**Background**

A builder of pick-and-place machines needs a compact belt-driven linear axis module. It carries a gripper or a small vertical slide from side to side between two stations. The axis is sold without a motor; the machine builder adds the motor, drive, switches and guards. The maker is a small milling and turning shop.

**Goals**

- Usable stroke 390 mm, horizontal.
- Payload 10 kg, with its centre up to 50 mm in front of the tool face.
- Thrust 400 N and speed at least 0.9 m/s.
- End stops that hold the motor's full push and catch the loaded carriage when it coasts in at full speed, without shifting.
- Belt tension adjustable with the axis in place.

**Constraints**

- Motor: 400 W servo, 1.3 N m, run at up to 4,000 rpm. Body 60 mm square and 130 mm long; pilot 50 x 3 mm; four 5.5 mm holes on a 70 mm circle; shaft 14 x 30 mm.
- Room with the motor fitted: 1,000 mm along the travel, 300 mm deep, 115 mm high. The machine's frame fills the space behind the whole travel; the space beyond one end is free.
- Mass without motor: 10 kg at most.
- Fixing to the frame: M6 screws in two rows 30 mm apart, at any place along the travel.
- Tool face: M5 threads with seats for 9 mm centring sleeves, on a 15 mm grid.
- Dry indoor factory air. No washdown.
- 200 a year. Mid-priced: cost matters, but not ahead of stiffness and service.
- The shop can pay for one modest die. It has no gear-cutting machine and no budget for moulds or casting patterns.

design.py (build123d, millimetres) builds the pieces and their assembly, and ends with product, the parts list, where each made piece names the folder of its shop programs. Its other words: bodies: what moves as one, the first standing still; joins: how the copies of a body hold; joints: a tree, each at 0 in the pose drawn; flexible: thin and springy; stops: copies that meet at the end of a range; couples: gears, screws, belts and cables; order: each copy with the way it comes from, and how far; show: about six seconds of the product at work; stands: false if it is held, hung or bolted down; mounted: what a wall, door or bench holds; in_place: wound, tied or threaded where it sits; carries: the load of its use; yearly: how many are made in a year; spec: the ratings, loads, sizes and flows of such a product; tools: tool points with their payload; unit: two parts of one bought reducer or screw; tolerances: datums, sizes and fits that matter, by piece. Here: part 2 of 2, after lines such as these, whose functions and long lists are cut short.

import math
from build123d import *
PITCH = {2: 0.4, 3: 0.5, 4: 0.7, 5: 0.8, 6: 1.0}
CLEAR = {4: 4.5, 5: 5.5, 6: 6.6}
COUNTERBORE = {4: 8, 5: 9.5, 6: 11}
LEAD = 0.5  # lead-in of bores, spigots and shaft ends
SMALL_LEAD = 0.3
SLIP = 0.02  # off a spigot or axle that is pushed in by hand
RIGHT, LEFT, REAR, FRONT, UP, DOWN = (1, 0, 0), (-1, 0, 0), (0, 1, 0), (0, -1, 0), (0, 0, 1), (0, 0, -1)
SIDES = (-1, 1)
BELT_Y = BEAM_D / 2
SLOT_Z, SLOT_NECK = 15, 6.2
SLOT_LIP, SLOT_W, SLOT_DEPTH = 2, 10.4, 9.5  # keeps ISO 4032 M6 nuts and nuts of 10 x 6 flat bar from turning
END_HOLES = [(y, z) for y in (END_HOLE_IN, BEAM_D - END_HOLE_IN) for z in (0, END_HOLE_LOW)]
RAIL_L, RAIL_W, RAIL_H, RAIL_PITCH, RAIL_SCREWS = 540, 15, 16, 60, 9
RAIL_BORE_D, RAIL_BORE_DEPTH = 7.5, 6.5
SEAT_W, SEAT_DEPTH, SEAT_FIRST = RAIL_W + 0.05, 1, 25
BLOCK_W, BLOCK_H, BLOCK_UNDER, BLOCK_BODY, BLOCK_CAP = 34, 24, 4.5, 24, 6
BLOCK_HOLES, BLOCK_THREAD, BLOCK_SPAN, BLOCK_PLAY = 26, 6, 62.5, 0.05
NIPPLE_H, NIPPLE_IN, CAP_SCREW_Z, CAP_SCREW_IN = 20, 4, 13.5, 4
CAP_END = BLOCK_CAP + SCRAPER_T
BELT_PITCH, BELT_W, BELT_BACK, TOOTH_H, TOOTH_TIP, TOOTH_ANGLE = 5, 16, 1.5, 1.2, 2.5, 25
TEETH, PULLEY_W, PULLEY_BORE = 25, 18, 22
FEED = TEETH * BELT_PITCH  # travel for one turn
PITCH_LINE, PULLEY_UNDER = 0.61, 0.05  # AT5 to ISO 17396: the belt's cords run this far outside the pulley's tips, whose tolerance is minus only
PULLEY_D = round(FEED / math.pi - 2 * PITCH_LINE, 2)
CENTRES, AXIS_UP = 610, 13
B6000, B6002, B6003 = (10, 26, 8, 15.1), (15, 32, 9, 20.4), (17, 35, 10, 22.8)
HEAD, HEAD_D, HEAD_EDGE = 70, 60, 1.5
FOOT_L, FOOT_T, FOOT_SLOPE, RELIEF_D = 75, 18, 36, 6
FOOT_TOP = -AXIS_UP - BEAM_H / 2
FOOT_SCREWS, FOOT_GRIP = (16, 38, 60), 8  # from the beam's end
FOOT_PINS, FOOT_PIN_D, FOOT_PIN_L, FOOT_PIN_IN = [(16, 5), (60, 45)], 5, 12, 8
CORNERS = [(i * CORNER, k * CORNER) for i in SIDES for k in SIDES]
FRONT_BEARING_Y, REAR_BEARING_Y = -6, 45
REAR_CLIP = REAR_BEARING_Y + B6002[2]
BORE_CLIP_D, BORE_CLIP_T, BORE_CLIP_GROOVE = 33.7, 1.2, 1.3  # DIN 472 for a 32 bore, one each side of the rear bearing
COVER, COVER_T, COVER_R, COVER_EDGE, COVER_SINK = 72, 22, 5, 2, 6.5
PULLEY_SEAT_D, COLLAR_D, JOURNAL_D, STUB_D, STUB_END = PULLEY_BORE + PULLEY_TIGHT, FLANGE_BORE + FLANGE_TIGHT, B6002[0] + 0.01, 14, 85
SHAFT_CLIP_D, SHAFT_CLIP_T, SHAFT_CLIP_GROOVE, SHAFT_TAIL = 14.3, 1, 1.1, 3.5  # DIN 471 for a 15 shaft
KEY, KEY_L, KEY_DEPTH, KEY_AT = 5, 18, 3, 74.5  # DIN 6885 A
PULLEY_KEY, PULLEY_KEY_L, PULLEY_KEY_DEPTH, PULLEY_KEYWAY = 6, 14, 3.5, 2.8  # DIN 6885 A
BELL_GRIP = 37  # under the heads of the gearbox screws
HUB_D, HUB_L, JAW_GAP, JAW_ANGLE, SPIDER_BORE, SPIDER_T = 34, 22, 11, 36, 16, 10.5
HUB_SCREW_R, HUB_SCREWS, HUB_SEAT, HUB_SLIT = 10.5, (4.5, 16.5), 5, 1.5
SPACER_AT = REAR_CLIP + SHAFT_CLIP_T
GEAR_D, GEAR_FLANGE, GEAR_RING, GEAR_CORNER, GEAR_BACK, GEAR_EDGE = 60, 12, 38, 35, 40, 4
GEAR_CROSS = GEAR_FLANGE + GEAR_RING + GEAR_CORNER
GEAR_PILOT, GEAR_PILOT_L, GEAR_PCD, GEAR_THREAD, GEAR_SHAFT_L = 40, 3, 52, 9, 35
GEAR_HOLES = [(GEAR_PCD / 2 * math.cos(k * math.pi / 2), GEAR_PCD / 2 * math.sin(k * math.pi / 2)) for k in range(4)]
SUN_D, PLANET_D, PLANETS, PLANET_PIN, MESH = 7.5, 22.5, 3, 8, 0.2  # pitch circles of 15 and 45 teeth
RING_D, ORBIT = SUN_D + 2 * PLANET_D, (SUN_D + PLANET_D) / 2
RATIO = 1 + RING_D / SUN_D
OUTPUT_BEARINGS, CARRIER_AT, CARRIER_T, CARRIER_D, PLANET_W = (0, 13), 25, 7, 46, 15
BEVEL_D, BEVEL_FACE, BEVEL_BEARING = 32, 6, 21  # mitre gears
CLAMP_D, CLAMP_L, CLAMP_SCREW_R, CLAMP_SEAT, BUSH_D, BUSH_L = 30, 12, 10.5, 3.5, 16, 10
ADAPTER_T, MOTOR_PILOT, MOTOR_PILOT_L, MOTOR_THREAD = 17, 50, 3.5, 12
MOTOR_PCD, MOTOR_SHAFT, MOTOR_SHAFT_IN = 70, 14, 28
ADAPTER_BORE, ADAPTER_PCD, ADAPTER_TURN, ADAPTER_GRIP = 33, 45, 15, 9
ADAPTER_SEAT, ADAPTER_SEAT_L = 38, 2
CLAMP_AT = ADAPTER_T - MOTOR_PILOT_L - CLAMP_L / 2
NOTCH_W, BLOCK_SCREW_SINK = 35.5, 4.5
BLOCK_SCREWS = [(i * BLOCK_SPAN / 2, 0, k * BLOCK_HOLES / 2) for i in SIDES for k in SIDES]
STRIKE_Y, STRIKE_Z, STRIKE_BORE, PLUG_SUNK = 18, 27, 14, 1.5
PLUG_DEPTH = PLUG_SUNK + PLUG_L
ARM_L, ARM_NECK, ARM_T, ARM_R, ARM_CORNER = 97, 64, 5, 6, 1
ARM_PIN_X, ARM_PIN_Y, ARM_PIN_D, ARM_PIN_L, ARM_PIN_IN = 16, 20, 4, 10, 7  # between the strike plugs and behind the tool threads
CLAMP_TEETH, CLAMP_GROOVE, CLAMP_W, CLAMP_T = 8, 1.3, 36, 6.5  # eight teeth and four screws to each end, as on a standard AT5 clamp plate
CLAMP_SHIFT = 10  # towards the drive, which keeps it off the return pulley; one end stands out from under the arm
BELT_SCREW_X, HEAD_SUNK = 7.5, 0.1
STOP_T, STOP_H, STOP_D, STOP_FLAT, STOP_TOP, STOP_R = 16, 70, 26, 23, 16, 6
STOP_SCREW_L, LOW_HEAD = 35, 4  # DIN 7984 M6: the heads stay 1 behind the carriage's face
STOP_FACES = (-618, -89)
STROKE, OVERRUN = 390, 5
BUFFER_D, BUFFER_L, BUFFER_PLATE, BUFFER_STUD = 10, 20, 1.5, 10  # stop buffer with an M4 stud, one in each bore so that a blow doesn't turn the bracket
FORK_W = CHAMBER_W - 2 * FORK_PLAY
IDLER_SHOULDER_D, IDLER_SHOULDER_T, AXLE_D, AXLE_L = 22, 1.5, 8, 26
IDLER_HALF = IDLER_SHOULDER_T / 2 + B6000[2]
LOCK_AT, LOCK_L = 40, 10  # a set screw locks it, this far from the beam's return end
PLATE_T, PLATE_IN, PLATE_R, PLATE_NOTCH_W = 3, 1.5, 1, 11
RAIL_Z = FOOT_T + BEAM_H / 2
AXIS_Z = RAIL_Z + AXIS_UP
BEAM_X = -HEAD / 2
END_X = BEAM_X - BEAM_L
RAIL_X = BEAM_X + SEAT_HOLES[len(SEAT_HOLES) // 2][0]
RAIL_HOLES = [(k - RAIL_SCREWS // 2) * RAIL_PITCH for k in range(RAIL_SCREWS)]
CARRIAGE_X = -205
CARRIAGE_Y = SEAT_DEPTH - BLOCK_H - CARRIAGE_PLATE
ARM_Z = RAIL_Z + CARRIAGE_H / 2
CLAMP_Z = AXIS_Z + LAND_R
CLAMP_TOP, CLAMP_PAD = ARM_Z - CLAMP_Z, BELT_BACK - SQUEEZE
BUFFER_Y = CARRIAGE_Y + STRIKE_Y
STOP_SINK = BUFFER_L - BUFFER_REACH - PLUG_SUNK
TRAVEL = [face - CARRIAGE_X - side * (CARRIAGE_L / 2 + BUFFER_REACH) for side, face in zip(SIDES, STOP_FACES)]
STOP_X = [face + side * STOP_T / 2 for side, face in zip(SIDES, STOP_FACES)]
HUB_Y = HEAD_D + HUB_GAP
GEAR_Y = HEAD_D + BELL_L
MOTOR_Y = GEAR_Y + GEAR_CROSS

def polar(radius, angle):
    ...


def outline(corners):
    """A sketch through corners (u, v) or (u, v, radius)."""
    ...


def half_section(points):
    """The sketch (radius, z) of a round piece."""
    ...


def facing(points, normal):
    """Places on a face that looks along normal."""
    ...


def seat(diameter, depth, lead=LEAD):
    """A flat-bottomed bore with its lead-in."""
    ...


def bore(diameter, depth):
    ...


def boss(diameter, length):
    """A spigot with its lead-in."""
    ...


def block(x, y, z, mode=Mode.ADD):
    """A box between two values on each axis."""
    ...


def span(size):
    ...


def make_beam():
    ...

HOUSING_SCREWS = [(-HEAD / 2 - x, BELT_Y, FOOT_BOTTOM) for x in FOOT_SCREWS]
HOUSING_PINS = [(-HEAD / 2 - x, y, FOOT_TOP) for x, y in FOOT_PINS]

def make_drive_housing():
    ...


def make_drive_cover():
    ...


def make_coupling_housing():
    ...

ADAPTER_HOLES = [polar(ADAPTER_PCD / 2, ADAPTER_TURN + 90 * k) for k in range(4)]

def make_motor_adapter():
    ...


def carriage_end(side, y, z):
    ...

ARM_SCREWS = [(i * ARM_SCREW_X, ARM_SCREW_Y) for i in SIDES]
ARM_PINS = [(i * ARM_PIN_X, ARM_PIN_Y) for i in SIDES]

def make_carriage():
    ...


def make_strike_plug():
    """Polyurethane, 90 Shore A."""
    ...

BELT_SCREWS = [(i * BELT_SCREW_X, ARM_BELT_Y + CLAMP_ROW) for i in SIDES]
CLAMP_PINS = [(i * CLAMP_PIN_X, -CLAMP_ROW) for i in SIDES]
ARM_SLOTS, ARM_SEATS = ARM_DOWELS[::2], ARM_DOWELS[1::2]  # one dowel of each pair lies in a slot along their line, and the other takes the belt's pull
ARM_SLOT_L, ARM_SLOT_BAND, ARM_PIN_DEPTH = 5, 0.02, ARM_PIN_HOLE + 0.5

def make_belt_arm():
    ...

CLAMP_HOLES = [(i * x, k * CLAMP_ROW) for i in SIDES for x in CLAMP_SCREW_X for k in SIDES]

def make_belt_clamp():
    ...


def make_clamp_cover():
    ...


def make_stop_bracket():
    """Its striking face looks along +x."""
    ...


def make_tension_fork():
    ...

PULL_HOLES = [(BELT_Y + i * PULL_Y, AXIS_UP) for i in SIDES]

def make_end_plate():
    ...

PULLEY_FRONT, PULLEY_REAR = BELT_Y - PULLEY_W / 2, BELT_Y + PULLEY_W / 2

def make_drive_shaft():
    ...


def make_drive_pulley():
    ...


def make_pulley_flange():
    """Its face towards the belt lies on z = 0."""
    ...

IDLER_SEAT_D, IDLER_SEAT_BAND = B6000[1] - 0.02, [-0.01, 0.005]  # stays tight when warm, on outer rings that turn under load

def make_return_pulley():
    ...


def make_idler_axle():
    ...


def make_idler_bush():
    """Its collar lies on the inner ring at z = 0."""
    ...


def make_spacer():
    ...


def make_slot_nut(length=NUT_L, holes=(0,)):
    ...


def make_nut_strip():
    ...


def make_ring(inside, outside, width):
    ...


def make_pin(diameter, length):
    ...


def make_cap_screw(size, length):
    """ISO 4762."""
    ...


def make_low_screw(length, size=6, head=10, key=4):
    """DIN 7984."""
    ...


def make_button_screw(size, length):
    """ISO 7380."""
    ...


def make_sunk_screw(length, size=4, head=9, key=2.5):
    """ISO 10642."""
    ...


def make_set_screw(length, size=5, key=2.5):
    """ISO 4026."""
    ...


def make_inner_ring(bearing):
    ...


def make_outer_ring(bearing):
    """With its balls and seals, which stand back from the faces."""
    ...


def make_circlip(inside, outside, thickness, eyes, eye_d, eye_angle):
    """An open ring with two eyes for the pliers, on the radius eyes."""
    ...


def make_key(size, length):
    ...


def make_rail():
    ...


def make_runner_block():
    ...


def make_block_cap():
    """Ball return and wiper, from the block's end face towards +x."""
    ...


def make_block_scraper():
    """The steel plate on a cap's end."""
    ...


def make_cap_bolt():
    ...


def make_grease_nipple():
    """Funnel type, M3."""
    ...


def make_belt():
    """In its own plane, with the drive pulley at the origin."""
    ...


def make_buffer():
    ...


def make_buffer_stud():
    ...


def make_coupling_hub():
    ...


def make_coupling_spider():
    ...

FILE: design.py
def make_gearbox_flange():
    with BuildPart() as flange:
        Cylinder(GEAR_D / 2, GEAR_FLANGE, align=(Align.CENTER, Align.CENTER, Align.MIN))
        with facing([(0, 0, 0)], DOWN):
            boss(GEAR_PILOT - SLIP, GEAR_PILOT_L)
        with facing([(x, y, 0) for x, y in GEAR_HOLES], DOWN):
            bore(5, GEAR_THREAD)
        with Locations((0, 0, GEAR_FLANGE)):
            bore(B6003[1], GEAR_FLANGE)
            bore(B6003[3] + 4, GEAR_FLANGE + GEAR_PILOT_L)
    return flange.part


def make_gearbox_ring():
    """The ring gear, drawn to its pitch circle; its front half carries the inner output bearing."""
    end, seat_end, seat_r = GEAR_FLANGE + GEAR_RING, OUTPUT_BEARINGS[1] + B6003[2], B6003[1] / 2
    with BuildPart() as ring:
        revolve(half_section([(seat_r, GEAR_FLANGE), (GEAR_D / 2, GEAR_FLANGE), (GEAR_D / 2, end), (RING_D / 2, end), (RING_D / 2, seat_end + 1),
                              (seat_r - 2, seat_end + 1), (seat_r - 2, seat_end), (seat_r, seat_end)]), Axis.Z)
    return ring.part


def make_gearbox_corner():
    """Origin where the two shafts cross: the output lies towards -y, the motor towards +x."""
    h, c = GEAR_D / 2, GEAR_CORNER
    with BuildPart() as corner:
        with BuildSketch():
            add(outline([(-h, -c), (h, -c), (c, -h), (c, h), (GEAR_BACK - h, h), (-h, h - GEAR_BACK)]))
        extrude(amount=h, both=True)
        back = [e for e in corner.edges() if abs(e.center().Z) > h - 1 and e.center().Y - e.center().X > 0]
        chamfer(back, GEAR_EDGE)
        with facing([(c, 0, 0)], RIGHT):
            boss(ADAPTER_SEAT - SLIP, ADAPTER_SEAT_L - 0.2)
        for point, normal in (((0, -c, 0), FRONT), ((c + ADAPTER_SEAT_L, 0, 0), RIGHT)):
            with facing([point], normal):
                bore(B6003[1], Vector(point).length - BEVEL_BEARING)
                bore(BEVEL_D + 1, Vector(point).length - BEVEL_FACE)
        with facing([(c, y, z) for y, z in ADAPTER_HOLES], RIGHT):
            bore(4, 8)
    return corner.part


def make_gearbox_bearing():
    return make_ring(B6003[0] + 0.06, B6003[1], B6003[2])


PLANET_AT = CARRIER_AT + CARRIER_T + 0.5
PLANET_PLACES = [polar(ORBIT, 90 + 360 / PLANETS * k) for k in range(PLANETS)]


def make_gearbox_output():
    """Keyed output shaft, planet carrier and pins."""
    s, j, tip = (STUB_D - SLIP) / 2, B6003[0] / 2, -GEAR_SHAFT_L
    with BuildPart() as output:
        revolve(half_section([(0, tip), (s - LEAD, tip), (s, tip + LEAD), (s, -5), (j, -5), (j, CARRIER_AT - 1.9), (j + 2, CARRIER_AT - 1.9), (j + 2, CARRIER_AT),
                              (CARRIER_D / 2, CARRIER_AT), (CARRIER_D / 2, CARRIER_AT + CARRIER_T), (0, CARRIER_AT + CARRIER_T)]), Axis.Z)
        with BuildSketch(Plane.XY.offset(CARRIER_AT + CARRIER_T)):
            with Locations(*PLANET_PLACES):
                Circle(PLANET_PIN / 2)
        extrude(amount=PLANET_W + 1)
        with BuildSketch(Plane.XY.offset(PLANET_AT + PLANET_W + 0.1)):
            with Locations(*PLANET_PLACES):
                Circle(PLANET_PIN / 2 + 2)
        extrude(amount=1)
        with BuildSketch(Plane.YZ):
            with Locations((0, tip / 2)):
                SlotOverall(KEY_L, KEY, rotation=90)
        extrude(amount=KEY_DEPTH - KEY - STUB_D / 2)
    return output.part


def make_gearbox_planet():
    return make_ring(PLANET_PIN + 0.06, PLANET_D - MESH, PLANET_W)


def mitre_gear():
    """Outline (radius, distance from the crossing) of a bevel gear on its pitch cone, and its journal."""
    outer, inner, j = BEVEL_D / 2, BEVEL_D / 2 - BEVEL_FACE, B6003[0] / 2
    return [(0, inner), (inner - MESH, inner), (outer - MESH, outer), (outer - 2, outer + 2), (j + 2, outer + 2), (j + 2, BEVEL_BEARING - 0.1), (j, BEVEL_BEARING - 0.1)]


def make_gearbox_sun():
    """Bevel wheel and sun on one shaft, along z from the crossing."""
    sun, end = (SUN_D - MESH) / 2, GEAR_CROSS - PLANET_AT
    with BuildPart() as shaft:
        revolve(half_section([*mitre_gear(), (B6003[0] / 2, GEAR_CORNER), (sun, GEAR_CORNER), (sun, end), (0, end)]), Axis.Z)
    return shaft.part


def make_gearbox_input():
    """Bevel pinion and slit clamp hub, along z from the crossing."""
    end = GEAR_CORNER + ADAPTER_T - MOTOR_PILOT_L
    with BuildPart() as hub:
        revolve(half_section([*mitre_gear(), (B6003[0] / 2, end - CLAMP_L), (CLAMP_D / 2, end - CLAMP_L), (CLAMP_D / 2, end - LEAD), (CLAMP_D / 2 - LEAD, end), (0, end)]), Axis.Z)
        with Locations((0, 0, end)):
            bore(BUSH_D, BUSH_L)
            bore(MOTOR_SHAFT, MOTOR_SHAFT_IN)
        block((0, CLAMP_D), span(1), (end - CLAMP_L, end), Mode.SUBTRACT)
        for y, diameter in ((-CLAMP_D, 4), (0, CLEAR[4]), (CLAMP_SEAT, COUNTERBORE[4] - 0.5)):
            with facing([(CLAMP_SCREW_R, y, end - CLAMP_L / 2)], FRONT):
                bore(diameter, CLAMP_D)
    return hub.part


def make_gearbox_bush():
    with BuildPart() as bush:
        add(make_ring(MOTOR_SHAFT, BUSH_D, BUSH_L))
        with facing([(0, 0, BUSH_L)], UP):
            seat(MOTOR_SHAFT, BUSH_L, SMALL_LEAD)
        block((0, BUSH_D), span(1), (0, BUSH_L), Mode.SUBTRACT)
    return bush.part


def place(point, normal=UP, across=None):
    """A location at point, with its own z along normal."""
    return Plane(point, x_dir=across or (REAR if normal[0] else RIGHT), z_dir=normal).location


def on_drive(y, normal=REAR, across=RIGHT):
    return place((0, y, AXIS_Z), normal, across)


def on_idler(y, normal=REAR):
    return place((-CENTRES, BELT_Y + y, AXIS_Z), normal)


def on_motor(x):
    return place((x, MOTOR_Y, AXIS_Z), RIGHT)


if __name__ == "__main__":
    head = Location((0, 0, AXIS_Z))
    slide = Location((CARRIAGE_X, CARRIAGE_Y, RAIL_Z))
    arm = Location((CARRIAGE_X, CARRIAGE_Y, ARM_Z))
    clamp = Location((CARRIAGE_X + CLAMP_SHIFT, BELT_Y, CLAMP_Z))
    plate = place((END_X - PLATE_T, 0, RAIL_Z), RIGHT)
    runners = [Location((CARRIAGE_X + i * BLOCK_SPAN / 2, SEAT_DEPTH, RAIL_Z)) for i in SIDES]
    caps = [runner * Location((0, 0, 0), (0, turn, 0)) * Location((BLOCK_BODY / 2, 0, 0)) for runner in runners for turn in (180, 0)]
    stop_screws = [(x, RAIL_Z + k * SLOT_Z) for x in STOP_X for k in SIDES]
    buffers = [place((x + i * STOP_SINK, BUFFER_Y, RAIL_Z + k * STRIKE_Z), (-i, 0, 0)) for i, x in zip(SIDES, STOP_FACES) for k in SIDES]
    hubs = [on_drive(HUB_Y), on_drive(HUB_Y + 2 * HUB_L + JAW_GAP, FRONT, LEFT)]
    drive_bearings = [on_drive(FRONT_BEARING_Y), on_drive(REAR_BEARING_Y)]
    idler_bearings = [on_idler(-IDLER_HALF), on_idler(IDLER_HALF - B6000[2])]
    gear_bearings = [*[on_drive(GEAR_Y + z) for z in OUTPUT_BEARINGS], on_drive(MOTOR_Y - BEVEL_BEARING, FRONT), on_motor(BEVEL_BEARING)]
    washer = (5.3, 10, 1)

    stop, plug, buffer, slot_nut, idler_bush = make_stop_bracket(), make_strike_plug(), make_buffer(), make_slot_nut(), make_idler_bush()
    buffer_stud, flange, scraper = make_buffer_stud(), make_pulley_flange(), make_block_scraper()
    runner_block, block_cap, cap_bolt, nipple = make_runner_block(), make_block_cap(), make_cap_bolt(), make_grease_nipple()
    hub, planet, gear_bearing = make_coupling_hub(), make_gearbox_planet(), make_gearbox_bearing()
    shaft_clip = make_circlip(SHAFT_CLIP_D, 18.7, SHAFT_CLIP_T, 9.1, 3.4, 18)
    bore_clip = make_circlip(27.5, BORE_CLIP_D, BORE_CLIP_T, 13.8, 4.4, 20)

    assembly = Compound(children=[
        Location((BEAM_X, 0, RAIL_Z)) * make_beam(),  # Beam-1
        Location((RAIL_X, SEAT_DEPTH, RAIL_Z)) * make_rail(),  # Rail-1
        *[place((RAIL_X + x, SEAT_DEPTH - RAIL_H + RAIL_BORE_DEPTH, RAIL_Z), FRONT) * make_cap_screw(4, 16) for x in RAIL_HOLES],  # Rail screw
        *[at * runner_block for at in runners],  # Runner block
        *[at * block_cap for at in caps],  # Block cap
        *[at * Location((BLOCK_CAP, 0, 0)) * scraper for at in caps],  # Block scraper
        *[at * place((CAP_END, -NIPPLE_H, k * CAP_SCREW_Z), RIGHT) * cap_bolt for at in caps for k in SIDES],  # Cap bolt
        *[at * place((CAP_END, -NIPPLE_H, 0), RIGHT) * nipple for at in (caps[0], caps[-1])],  # Grease nipple
        slide * make_carriage(),  # Carriage-1
        *[slide * place((x, BLOCK_SCREW_SINK, z), FRONT) * make_cap_screw(4, 8) for x, _, z in BLOCK_SCREWS],  # Block screw
        *[slide * place(at, (i, 0, 0)) * Location((0, 0, -PLUG_DEPTH)) * plug for i in SIDES for at in carriage_end(i, STRIKE_Y, STRIKE_Z)],  # Strike plug
        arm * make_belt_arm(),  # Belt arm-1
        *[arm * Location((x, y, -ARM_PIN_IN)) * make_pin(ARM_PIN_D, ARM_PIN_L) for x, y in ARM_PINS],  # Arm dowel
        *[arm * Location((x, y, ARM_T)) * make_button_screw(5, 12) for x, y in ARM_SCREWS],  # Arm screw
        clamp * make_belt_clamp(),  # Belt clamp-1
        clamp * make_clamp_cover(),  # Clamp cover-1
        *[clamp * Location((x, y, CLAMP_TOP - HEAD_SUNK)) * make_sunk_screw(12) for x, y in CLAMP_HOLES],  # Clamp screw
        *[clamp * Location((x, y, -CLAMP_GROOVE)) * make_pin(ARM_PIN_D, ARM_PIN_L) for x, y in CLAMP_PINS],  # Clamp dowel
        *[arm * Location((x, y, ARM_T - HEAD_SUNK)) * make_sunk_screw(10) for x, y in BELT_SCREWS],  # Belt screw
        on_drive(BELT_Y - BELT_W / 2) * make_belt(),  # Belt-1
        *[Location((x, 0, RAIL_Z), (0, turn, 0)) * stop for x, turn in zip(STOP_X, (0, 180))],  # Stop bracket
        *[at * buffer for at in buffers],  # Buffer
        *[at * buffer_stud for at in buffers],  # Buffer stud
        *[place((x, SLOT_LIP, z), REAR) * slot_nut for x, z in stop_screws],  # Slot nut
        *[place((x, -STOP_D, z), FRONT) * make_low_screw(STOP_SCREW_L) for x, z in stop_screws],  # Stop screw
        Location((-CENTRES, BELT_Y, AXIS_Z)) * make_tension_fork(),  # Tension fork-1
        on_idler(0) * make_return_pulley(),  # Return pulley-1
        on_idler(-AXLE_L / 2) * make_idler_axle(),  # Idler axle-1
        *[at * make_inner_ring(B6000) for at in idler_bearings],  # Idler inner ring
        *[at * make_outer_ring(B6000) for at in idler_bearings],  # Idler outer ring
        *[on_idler(i * IDLER_HALF, (0, i, 0)) * idler_bush for i in SIDES],  # Idler bush
        plate * make_end_plate(),  # End plate-1
        *[plate * place((u, v, 0), DOWN) * make_button_screw(4, 12) for u, v in END_HOLES],  # Plate screw
        *[plate * place((u, v, 0), DOWN) * make_ring(*washer) for u, v in PULL_HOLES],  # Tension washer
        *[plate * place((u, v, -washer[2]), DOWN) * make_cap_screw(5, 35) for u, v in PULL_HOLES],  # Tension screw
        place((END_X + LOCK_AT, BELT_Y - FORK_W / 2 - LOCK_L, RAIL_Z), FRONT) * make_set_screw(LOCK_L),  # Lock screw-1
        head * make_drive_housing(),  # Drive housing-1
        Location((BEAM_X - FOOT_SCREWS[1], BELT_Y, FOOT_T + SLOT_LIP)) * make_nut_strip(),  # Nut strip-1
        *[head * place((x, y, FOOT_TOP - FOOT_GRIP), DOWN) * make_cap_screw(6, 16) for x, y, _ in HOUSING_SCREWS],  # Foot screw
        *[head * Location((x, y, z - FOOT_PIN_IN)) * make_pin(FOOT_PIN_D, FOOT_PIN_L) for x, y, z in HOUSING_PINS],  # Foot dowel
        head * make_drive_cover(),  # Drive cover-1
        *[head * place((x, COVER_SINK - COVER_T, z), FRONT) * make_cap_screw(6, 25) for x, z in CORNERS],  # Cover screw
        on_drive(0) * make_drive_shaft(),  # Drive shaft-1
        on_drive(PULLEY_FRONT) * make_drive_pulley(),  # Drive pulley-1
        on_drive(BELT_Y) * Location((PULLEY_BORE / 2 - PULLEY_KEY_DEPTH, 0, 0)) * make_key(PULLEY_KEY, PULLEY_KEY_L),  # Pulley key-1
        *[on_drive(BELT_Y + i * PULLEY_W / 2, (0, i, 0)) * flange for i in SIDES],  # Pulley flange
        *[at * make_inner_ring(B6002) for at in drive_bearings],  # Drive inner ring
        *[at * make_outer_ring(B6002) for at in drive_bearings],  # Drive outer ring
        *[on_drive(y) * shaft_clip for y in (FRONT_BEARING_Y - SHAFT_CLIP_T, REAR_CLIP)],  # Shaft circlip
        *[on_drive(y) * bore_clip for y in (REAR_BEARING_Y - BORE_CLIP_T, REAR_CLIP)],  # Bore circlip
        on_drive(SPACER_AT) * make_spacer(),  # Spacer-1
        on_drive(KEY_AT) * Location((STUB_D / 2 - KEY_DEPTH, 0, 0)) * make_key(KEY, KEY_L),  # Key-1
        *[at * hub for at in hubs],  # Coupling hub
        on_drive(HUB_Y + HUB_L + JAW_GAP - SPIDER_T) * make_coupling_spider(),  # Coupling spider-1
        *[at * place((-HUB_SCREW_R, -HUB_SEAT, z), FRONT) * make_cap_screw(4, 12) for at in hubs for z in HUB_SCREWS],  # Hub screw
        Location((0, HEAD_D, AXIS_Z)) * make_coupling_housing(),  # Coupling housing-1
        *[head * place((x, GEAR_Y, z), REAR) * make_cap_screw(6, 75) for x, z in CORNERS],  # Housing screw
        *[head * place((x, GEAR_Y - BELL_GRIP, z), FRONT) * make_cap_screw(5, 45) for x, z in GEAR_HOLES],  # Gearbox screw
        on_drive(GEAR_Y) * make_gearbox_flange(),  # Gearbox flange-1
        on_drive(GEAR_Y) * make_gearbox_ring(),  # Gearbox ring-1
        Location((0, MOTOR_Y, AXIS_Z)) * make_gearbox_corner(),  # Gearbox corner-1
        *[at * gear_bearing for at in gear_bearings],  # Gearbox bearing
        on_drive(GEAR_Y) * make_gearbox_output(),  # Gearbox output-1
        *[on_drive(GEAR_Y + PLANET_AT) * Location(at) * planet for at in PLANET_PLACES],  # Gearbox planet
        on_drive(MOTOR_Y, FRONT) * make_gearbox_sun(),  # Gearbox sun-1
        on_motor(0) * make_gearbox_input(),  # Gearbox input-1
        on_motor(GEAR_CORNER + ADAPTER_T - MOTOR_PILOT_L - BUSH_L) * make_gearbox_bush(),  # Gearbox bush-1
        on_motor(GEAR_CORNER) * place((CLAMP_SCREW_R, CLAMP_SEAT, CLAMP_AT), REAR) * make_cap_screw(4, 10),  # Gearbox clamp screw-1
        on_motor(GEAR_CORNER) * make_motor_adapter(),  # Motor adapter-1
        *[on_motor(GEAR_CORNER + ADAPTER_GRIP) * Location(at) * make_cap_screw(4, 16) for at in ADAPTER_HOLES],  # Adapter screw
    ])


def copies(name, count):
    return [f"{name}-{k + 1}" for k in range(count)]


def made(name, material, finish):
    return {name: {"folder": name.lower().replace(" ", "_"), "material": material, "finish": finish}}


def thread(size, start, end, male=False):
    return {"male": male, "d": size, "pitch": PITCH[size], "from": list(start), "to": list(end)}


def put(names, way, travel):
    return {"put": [names] if isinstance(names, str) else names, "from": way, "travel": travel}


ALLOY, NATURAL, HARD_GREY, BLACK, ZINC = "aluminium 6061-T6", "anodised aluminium", "#b4b8b0 anodised aluminium", "blackened steel", "zinc steel"
GEARBOX = "right-angle planetary gearbox size 60, ratio 8, 18 N m, input bore 14"
RUNNER = "ball runner block size 15, slim and short, with wipers, scrapers and grease nipple"
COUPLING = "backlash-free jaw coupling 34 x 55, keyed clamp hubs 14, 12 N m"
BUFFER = "polyurethane stop buffer 10 x 20, 90 Shore A, with stud M4 x 10"
RUNNER_PARTS = [[f"Runner block-{k + 1}", f"Grease nipple-{k + 1}", *copies("Block cap", 4)[2 * k:2 * k + 2], *copies("Block scraper", 4)[2 * k:2 * k + 2],
                 *copies("Cap bolt", 8)[4 * k:4 * k + 4]] for k in range(2)]
COUPLING_PARTS = [*copies("Coupling hub", 2), "Coupling spider-1"]
INPUT_PARTS = ["Gearbox input-1", "Gearbox bush-1", "Gearbox clamp screw-1"]
GEARBOX_PARTS = ["Gearbox flange-1", "Gearbox ring-1", "Gearbox corner-1", *copies("Gearbox bearing", 4), "Gearbox output-1", *copies("Gearbox planet", PLANETS), "Gearbox sun-1", *INPUT_PARTS]

THRUST, MOTOR_TORQUE = 400, 1300

# The axis is sold bare: motor, encoder, brake, switches, cables and guards belong to the machine that it goes into.
# At 4000 rpm the carriage runs 1.04 m/s. The machine's drive must limit the motor to 1.5 N m, which is the coupling's 12 N m.
# The belt is tensioned to 400 N a run, and only with the drive cover on, which carries the front bearing.
# At each end two buffers and two plugs take the motor's full push, or about 11 J, before the carriage's end meets the bracket; the machine's limit switches must prevent a powered crash.
# A harder blow shifts the bracket in its slots, and the belt clamp then has 4 more to go before it meets the return pulley.
product = {
    "name": "Toothed-belt linear axis, 390 mm stroke",
    "yearly": 200,
    "pieces": {
        **made("Beam", "aluminium 6063-T6", NATURAL),
        **made("Drive housing", ALLOY, NATURAL),
        **made("Drive cover", ALLOY, HARD_GREY),
        **made("Coupling housing", ALLOY, HARD_GREY),
        **made("Motor adapter", ALLOY, NATURAL),
        **made("Carriage", ALLOY, NATURAL),
        **made("Belt arm", ALLOY, NATURAL),
        **made("Stop bracket", ALLOY, NATURAL),
        **made("Tension fork", ALLOY, NATURAL),
        **made("Return pulley", ALLOY, NATURAL),
        **made("Drive shaft", "steel C45", "steel"),
        **made("Drive pulley", ALLOY, NATURAL),
        **made("Pulley flange", ALLOY, NATURAL),
        **made("Strike plug", "TPU", "dark grey plastic"),
        **made("Idler axle", "steel C45", "steel"),
        **made("Idler bush", "free-cutting steel 11SMnPb30", "steel"),
        **made("Spacer", "free-cutting steel 11SMnPb30", "steel"),
        **made("Belt clamp", "steel C45", BLACK),
        **made("Clamp cover", "steel C45", BLACK),
        **made("Slot nut", "mild steel S235", ZINC),
        **made("Nut strip", "mild steel S235", ZINC),
        **made("End plate", "mild steel S235", BLACK),
        "Rail": {"bought": "profile rail size 15 x 540, hardened and ground", "material": "steel", "finish": "steel", "grams": 800},
        "Runner block": {"bought": RUNNER, "material": "steel", "finish": "steel", "grams": 85,
                         "threads": [thread(4, (0, -BLOCK_H, k * BLOCK_HOLES / 2), (0, BLOCK_THREAD - BLOCK_H, k * BLOCK_HOLES / 2)) for k in SIDES]
                         + [thread(2, *[(i * x, -NIPPLE_H, k * CAP_SCREW_Z) for x in (BLOCK_BODY / 2, BLOCK_BODY / 2 - CAP_SCREW_IN - 1)]) for i in SIDES for k in SIDES]},
        "Block cap": {"bought": RUNNER, "material": "acetal (POM)", "finish": "black plastic", "grams": 4,
                      "threads": [thread(3, (BLOCK_CAP, -NIPPLE_H, 0), (BLOCK_CAP - NIPPLE_IN, -NIPPLE_H, 0))]},
        "Block scraper": {"bought": RUNNER, "material": "stainless steel 304", "finish": "steel"},
        "Cap bolt": {"bought": RUNNER, "material": "steel", "finish": "steel", "threads": [thread(2, (0, 0, 0), (0, 0, -CAP_END - CAP_SCREW_IN), True)]},
        "Grease nipple": {"bought": RUNNER, "material": "steel", "finish": ZINC, "threads": [thread(3, (0, 0, 0), (0, 0, -NIPPLE_IN), True)]},
        "Belt": {"bought": f"toothed belt 16 AT5 x {2 * CENTRES + FEED}, polyurethane with steel cords", "material": "TPU", "finish": "black rubber", "grams": 72},
        "Buffer": {"bought": BUFFER, "material": "TPU", "finish": "#78847a plastic"},
        "Buffer stud": {"bought": BUFFER, "material": "steel", "finish": ZINC, "threads": [thread(4, (0, 0, 0), (0, 0, -BUFFER_STUD), True)]},
        "Coupling hub": {"bought": COUPLING, "material": "aluminium", "finish": "aluminium", "grams": 48,
                         "threads": [thread(4, (-HUB_SCREW_R, HUB_SLIT / 2, z), (-HUB_SCREW_R, HUB_D / 3, z)) for z in HUB_SCREWS]},

        "Coupling spider": {"bought": COUPLING, "material": "TPU", "finish": "#c0281e plastic", "grams": 6},
        "Gearbox flange": {"bought": GEARBOX, "material": "steel", "finish": "steel", "grams": 185,
                           "threads": [thread(5, (x, y, 0), (x, y, GEAR_THREAD)) for x, y in GEAR_HOLES]},
        "Gearbox ring": {"bought": GEARBOX, "material": "steel", "finish": "black paint", "grams": 315},
        "Gearbox corner": {"bought": GEARBOX, "material": "aluminium", "finish": "aluminium", "grams": 330,
                           "threads": [thread(4, (GEAR_CORNER, y, z), (GEAR_CORNER - 8, y, z)) for y, z in ADAPTER_HOLES]},
        "Gearbox bearing": {"bought": GEARBOX, "material": "steel", "finish": "steel", "grams": 40},
        "Gearbox output": {"bought": GEARBOX, "material": "steel", "finish": "steel", "grams": 205},
        "Gearbox planet": {"bought": GEARBOX, "material": "steel", "finish": "steel", "grams": 40},
        "Gearbox sun": {"bought": GEARBOX, "material": "steel", "finish": "steel", "grams": 75},
        "Gearbox input": {"bought": GEARBOX, "material": "steel", "finish": BLACK, "grams": 100},
        "Gearbox bush": {"bought": GEARBOX, "material": "steel", "finish": "steel", "grams": 4},
        "Gearbox clamp screw": {"bought": GEARBOX, "material": "steel", "finish": BLACK, "grams": 2},
        "Drive inner ring": {"bought": "BEARING 6002"},
        "Drive outer ring": {"bought": "BEARING 6002"},
        # The return pulley's bearings are ordered as 6000-2RS with C3 clearance, as both their rings are pressed
        "Idler inner ring": {"bought": "BEARING 6000"},
        "Idler outer ring": {"bought": "BEARING 6000"},
        "Shaft circlip": {"bought": "circlip DIN 471 15 x 1", "material": "spring steel", "finish": BLACK, "flexible": True},
        "Bore circlip": {"bought": "circlip DIN 472 32 x 1.2", "material": "spring steel", "finish": BLACK, "flexible": True},
        "Key": {"bought": "parallel key DIN 6885 A 5 x 5 x 18", "material": "steel", "finish": "steel"},
        "Pulley key": {"bought": "parallel key DIN 6885 A 6 x 6 x 14", "material": "steel", "finish": "steel"},
        "Rail screw": {"bought": "ISO4762 M4x16", "finish": BLACK},
        "Adapter screw": {"bought": "ISO4762 M4x16", "finish": BLACK},
        "Block screw": {"bought": "ISO4762 M4x8", "finish": ZINC},
        "Hub screw": {"bought": "ISO4762 M4x12", "finish": BLACK},
        "Gearbox screw": {"bought": "ISO4762 M5x45", "finish": ZINC},
        "Foot screw": {"bought": "ISO4762 M6x16", "finish": ZINC},
        "Cover screw": {"bought": "ISO4762 M6x25", "finish": ZINC},
        "Stop screw": {"bought": "low-head socket screw DIN 7984 M6x35", "material": "steel", "finish": ZINC, "threads": [thread(6, (0, 0, 0), (0, 0, -STOP_SCREW_L), True)]},
        "Housing screw": {"bought": "ISO4762 M6x75", "finish": ZINC},
        "Arm screw": {"bought": "ISO7380 M5x12", "finish": ZINC},
        "Belt screw": {"bought": "ISO10642 M4x10", "finish": ZINC},
        "Clamp screw": {"bought": "ISO10642 M4x12", "finish": BLACK},
        "Plate screw": {"bought": "ISO7380 M4x12", "finish": ZINC},
        "Tension washer": {"bought": "ISO7089 M5"},
        "Tension screw": {"bought": "ISO4762 M5x35", "finish": ZINC},
        "Lock screw": {"bought": "ISO4026 M5x10", "finish": ZINC},
        "Arm dowel": {"bought": "ISO2338 4x10"},
        "Clamp dowel": {"bought": "ISO2338 4x10"},
        "Foot dowel": {"bought": "ISO2338 5x12"},
    },
    "bodies": {
        "frame": ["Beam-1"],
        "carriage": ["Carriage-1", *RUNNER_PARTS[0], *RUNNER_PARTS[1], *copies("Block screw", 4), *copies("Strike plug", 4), "Belt arm-1",
                     *copies("Arm dowel", 2), *copies("Arm screw", 2), "Belt clamp-1", "Clamp cover-1", *copies("Clamp screw", 8), *copies("Clamp dowel", 2), *copies("Belt screw", 2)],
        "drive shaft": ["Drive shaft-1", "Drive pulley-1", "Pulley key-1", *copies("Pulley flange", 2), *copies("Drive inner ring", 2), *copies("Shaft circlip", 2),
                        "Spacer-1", "Key-1", *COUPLING_PARTS, *copies("Hub screw", 4), "Gearbox output-1"],
        "idler": ["Return pulley-1", *copies("Idler outer ring", 2)],
        "sun shaft": ["Gearbox sun-1"],
        "input shaft": INPUT_PARTS,
        **{f"planet {k + 1}": [name] for k, name in enumerate(copies("Gearbox planet", PLANETS))},
    },
    "joins": [
        # The plugs' feet are primed and set in their seats with elastic polyurethane adhesive; a blow only presses them home
        *[[name, "Carriage-1", "glue"] for name in copies("Strike plug", 4)],
        # The dowels are m6 in H7, a light drive fit, and captive between blind holes; drawn to their nominal size
        *[[name, "Carriage-1", "press"] for name in copies("Arm dowel", 2)],
        *[[name, "Clamp cover-1", "press"] for name in copies("Clamp dowel", 2)],
        *[[name, "Drive housing-1", "press"] for name in copies("Foot dowel", 2)],
        *[[name, "Drive shaft-1", "press"] for name in ["Drive pulley-1", *copies("Drive inner ring", 2), *copies("Pulley flange", 2)]],
        *[[bush, ring, "press"] for bush, ring in zip(copies("Idler bush", 2), copies("Idler inner ring", 2))],
        *[[name, "Return pulley-1", "press"] for name in copies("Idler outer ring", 2)],
        *[[name, "Drive shaft-1", "snap"] for name in copies("Shaft circlip", 2)],
        *[[name, "Tension fork-1", "glue"] for name in copies("Tension screw", 2)],
        *[[name, "Drive housing-1", "snap"] for name in copies("Bore circlip", 2)],
        ["Coupling hub-1", "Drive shaft-1", "clamp"],
        ["Coupling hub-2", "Gearbox output-1", "clamp"],
    ],
    "joints": [
        {"name": "stroke", "type": "slide", "on": "frame", "moves": "carriage", "at": [CARRIAGE_X, -RAIL_H / 2, RAIL_Z], "axis": RIGHT, "range": TRAVEL},
        {"name": "drive pulley", "type": "hinge", "on": "frame", "moves": "drive shaft", "at": [0, BELT_Y, AXIS_Z], "axis": REAR},
        {"name": "return pulley", "type": "hinge", "on": "frame", "moves": "idler", "at": [-CENTRES, BELT_Y, AXIS_Z], "axis": REAR},
        {"name": "sun", "type": "hinge", "on": "frame", "moves": "sun shaft", "at": [0, MOTOR_Y - GEAR_CORNER, AXIS_Z], "axis": REAR},
        {"name": "motor input", "type": "hinge", "on": "frame", "moves": "input shaft", "at": [GEAR_CORNER, MOTOR_Y, AXIS_Z], "axis": RIGHT},
        *[{"name": f"planet {k + 1}", "type": "hinge", "on": "drive shaft", "moves": f"planet {k + 1}", "at": [x, GEAR_Y + PLANET_AT + PLANET_W / 2, AXIS_Z - y], "axis": REAR}
          for k, (x, y) in enumerate(PLANET_PLACES)],
    ],
    "stops": [
        {"joint": "stroke", "at": TRAVEL[0], "between": ["Strike plug-1", "Buffer-1"]},
        {"joint": "stroke", "at": TRAVEL[1], "between": ["Strike plug-3", "Buffer-3"]},
    ],
    "couples": [
        {"follows": "drive pulley", "drive": "stroke", "ratio": 360 / FEED, "between": ["Drive pulley-1", "Belt clamp-1"], "belt": "Belt-1"},
        {"follows": "return pulley", "drive": "drive pulley", "between": ["Return pulley-1", "Drive pulley-1"], "belt": "Belt-1"},
        {"follows": "sun", "drive": "drive pulley", "ratio": RATIO, "between": ["Gearbox sun-1", "Gearbox output-1"], "unit": True},
        {"follows": "motor input", "drive": "sun", "ratio": 1, "between": ["Gearbox input-1", "Gearbox sun-1"], "unit": True},
        *[{"follows": f"planet {k + 1}", "drive": "drive pulley", "ratio": -RING_D / PLANET_D, "between": [name, "Gearbox output-1"], "unit": True}
          for k, name in enumerate(copies("Gearbox planet", PLANETS))],
    ],
    "order": [
        {"put": ["Beam-1"]},
        put(copies("Slot nut", 4)[:2], LEFT, 80),
        put([*copies("Slot nut", 4)[2:], "Nut strip-1"], RIGHT, 90),
        put("Rail-1", FRONT, 30),
        put(copies("Rail screw", RAIL_SCREWS), FRONT, 30),
        put(RUNNER_PARTS[0], RIGHT, 240),
        put(RUNNER_PARTS[1], RIGHT, 180),
        {"group": "flanged pulley", "steps": [
            {"put": ["Drive shaft-1"]},
            put("Pulley flange-2", REAR, 55),
            put("Pulley key-1", RIGHT, 30),
            put("Drive pulley-1", FRONT, 50),
            put("Pulley flange-1", FRONT, 30)]},
        {"group": "drive head", "steps": [
            {"put": ["Drive housing-1"]},
            put(copies("Foot dowel", 2), UP, 100),
            put("Bore circlip-1", REAR, 30),
            put("@flanged pulley", FRONT, 100),
            put(["Drive inner ring-2", "Drive outer ring-2"], REAR, 50),
            put("Bore circlip-2", REAR, 40),
            put("Shaft circlip-2", REAR, 40),
            put(["Drive inner ring-1", "Drive outer ring-1"], FRONT, 20),
            put("Shaft circlip-1", FRONT, 20),
            put("Spacer-1", REAR, 40),
            put("Key-1", RIGHT, 40),
            put("Coupling hub-1", REAR, 30),
            put(copies("Hub screw", 4)[:2], UP, 50)]},
        put("@drive head", DOWN, 120),
        put(copies("Foot screw", 3), DOWN, 30),
        put("Coupling housing-1", REAR, 50),
        put(copies("Housing screw", 4), REAR, 90),
        {"group": "gear set", "steps": [
            {"put": GEARBOX_PARTS},
            put("Motor adapter-1", RIGHT, 30),
            put(copies("Adapter screw", 4), RIGHT, 30),
            put(["Coupling hub-2", "Coupling spider-1"], FRONT, 40),
            put(copies("Hub screw", 4)[2:], UP, 40)]},
        put("@gear set", REAR, 50),
        put(copies("Gearbox screw", 4), FRONT, 150),
        *[{"group": f"idler bearing {k}", "steps": [
            {"put": [f"Idler inner ring-{k}", f"Idler outer ring-{k}"]},
            put(f"Idler bush-{k}", way, 15)]} for k, way in ((1, FRONT), (2, REAR))],
        {"group": "roller", "steps": [
            {"put": ["Return pulley-1"]},
            put("@idler bearing 1", FRONT, 20),
            put("@idler bearing 2", REAR, 20)]},
        {"group": "tensioner", "steps": [
            {"put": ["Tension fork-1"]},
            put("@roller", RIGHT, 50),
            put("Idler axle-1", FRONT, 40)]},
        put("@tensioner", LEFT, 120),
        put("End plate-1", LEFT, 30),
        put(copies("Plate screw", 4), LEFT, 30),
        {"group": "slide", "steps": [
            {"put": ["Carriage-1"]},
            put(copies("Strike plug", 4)[:2], LEFT, 40),
            put(copies("Strike plug", 4)[2:], RIGHT, 40),
            put(copies("Arm dowel", 2), UP, 15)]},
        put("@slide", FRONT, 40),
        put(copies("Block screw", 4), FRONT, 20),
        {"group": "doweled cover", "steps": [
            {"put": ["Clamp cover-1"]},
            put(copies("Clamp dowel", 2), UP, 20)]},
        put("Belt clamp-1", UP, 30),
        {"put": ["Belt-1"], "in_place": "threaded"},
        put("@doweled cover", UP, 30),
        put(copies("Clamp screw", 8), UP, 25),
        put("Belt arm-1", UP, 30),
        put(copies("Arm screw", 2) + copies("Belt screw", 2), UP, 25),
        put("Drive cover-1", FRONT, 30),
        put(copies("Cover screw", 4), FRONT, 40),
        put(copies("Tension washer", 2), LEFT, 20),
        put(copies("Tension screw", 2), LEFT, 50),
        put("Lock screw-1", FRONT, 20),
        put(copies("Stop bracket", 2), FRONT, 40),
        put(copies("Stop screw", 4), FRONT, 45),
        *[put([f"Buffer-{k}", f"Buffer stud-{k}"], way, 25) for k, way in enumerate((RIGHT, RIGHT, LEFT, LEFT), 1)],
    ],
    "show": [
        {"move": {"stroke": TRAVEL[0] + OVERRUN}, "seconds": 1.6},
        {"move": {"stroke": TRAVEL[1] - OVERRUN}, "seconds": 1.8},
        {"move": {"stroke": sum(TRAVEL) / 2}, "seconds": 1.3},
        {"move": {"stroke": 0}, "seconds": 1.3},
    ],
    "tools": [{"on": "Carriage-1", "at": [CARRIAGE_X, CARRIAGE_Y, RAIL_Z], "payload_kg": 10}],
    "carries": [{"on": ["Carriage-1"], "newtons": 100}],
    "tolerances": {
        "Drive pulley": {"features": [{"at": [0, 0, PULLEY_W / 2], "d": PULLEY_D, "size": [-PULLEY_UNDER, 0]}]},
        "Return pulley": {"features": [{"at": [0, 0, i * IDLER_HALF / 2], "d": IDLER_SEAT_D, "size": IDLER_SEAT_BAND} for i in SIDES]},
        "Belt arm": {"features": [{"at": [x, y + k * ARM_PIN_D / 2, ARM_PIN_DEPTH / 2], "place": ARM_SLOT_BAND} for x, y in ARM_SLOTS for k in SIDES]},
    },
    "stands": False,
    "mounted": ["Beam-1"],
    "spec": {
        "grams": 9000,
        "mates": [["Motor adapter-1", f"PCD {MOTOR_PCD}"]],
        "work": [{"drive": "motor input", "by": "motor", "out": "stroke", "travel": STROKE, "newtons": THRUST, "rated": MOTOR_TORQUE}],
        "loads": [{"joint": "drive pulley", "newton_metres": round(THRUST * FEED / math.tau / 1000)}],
    },
}
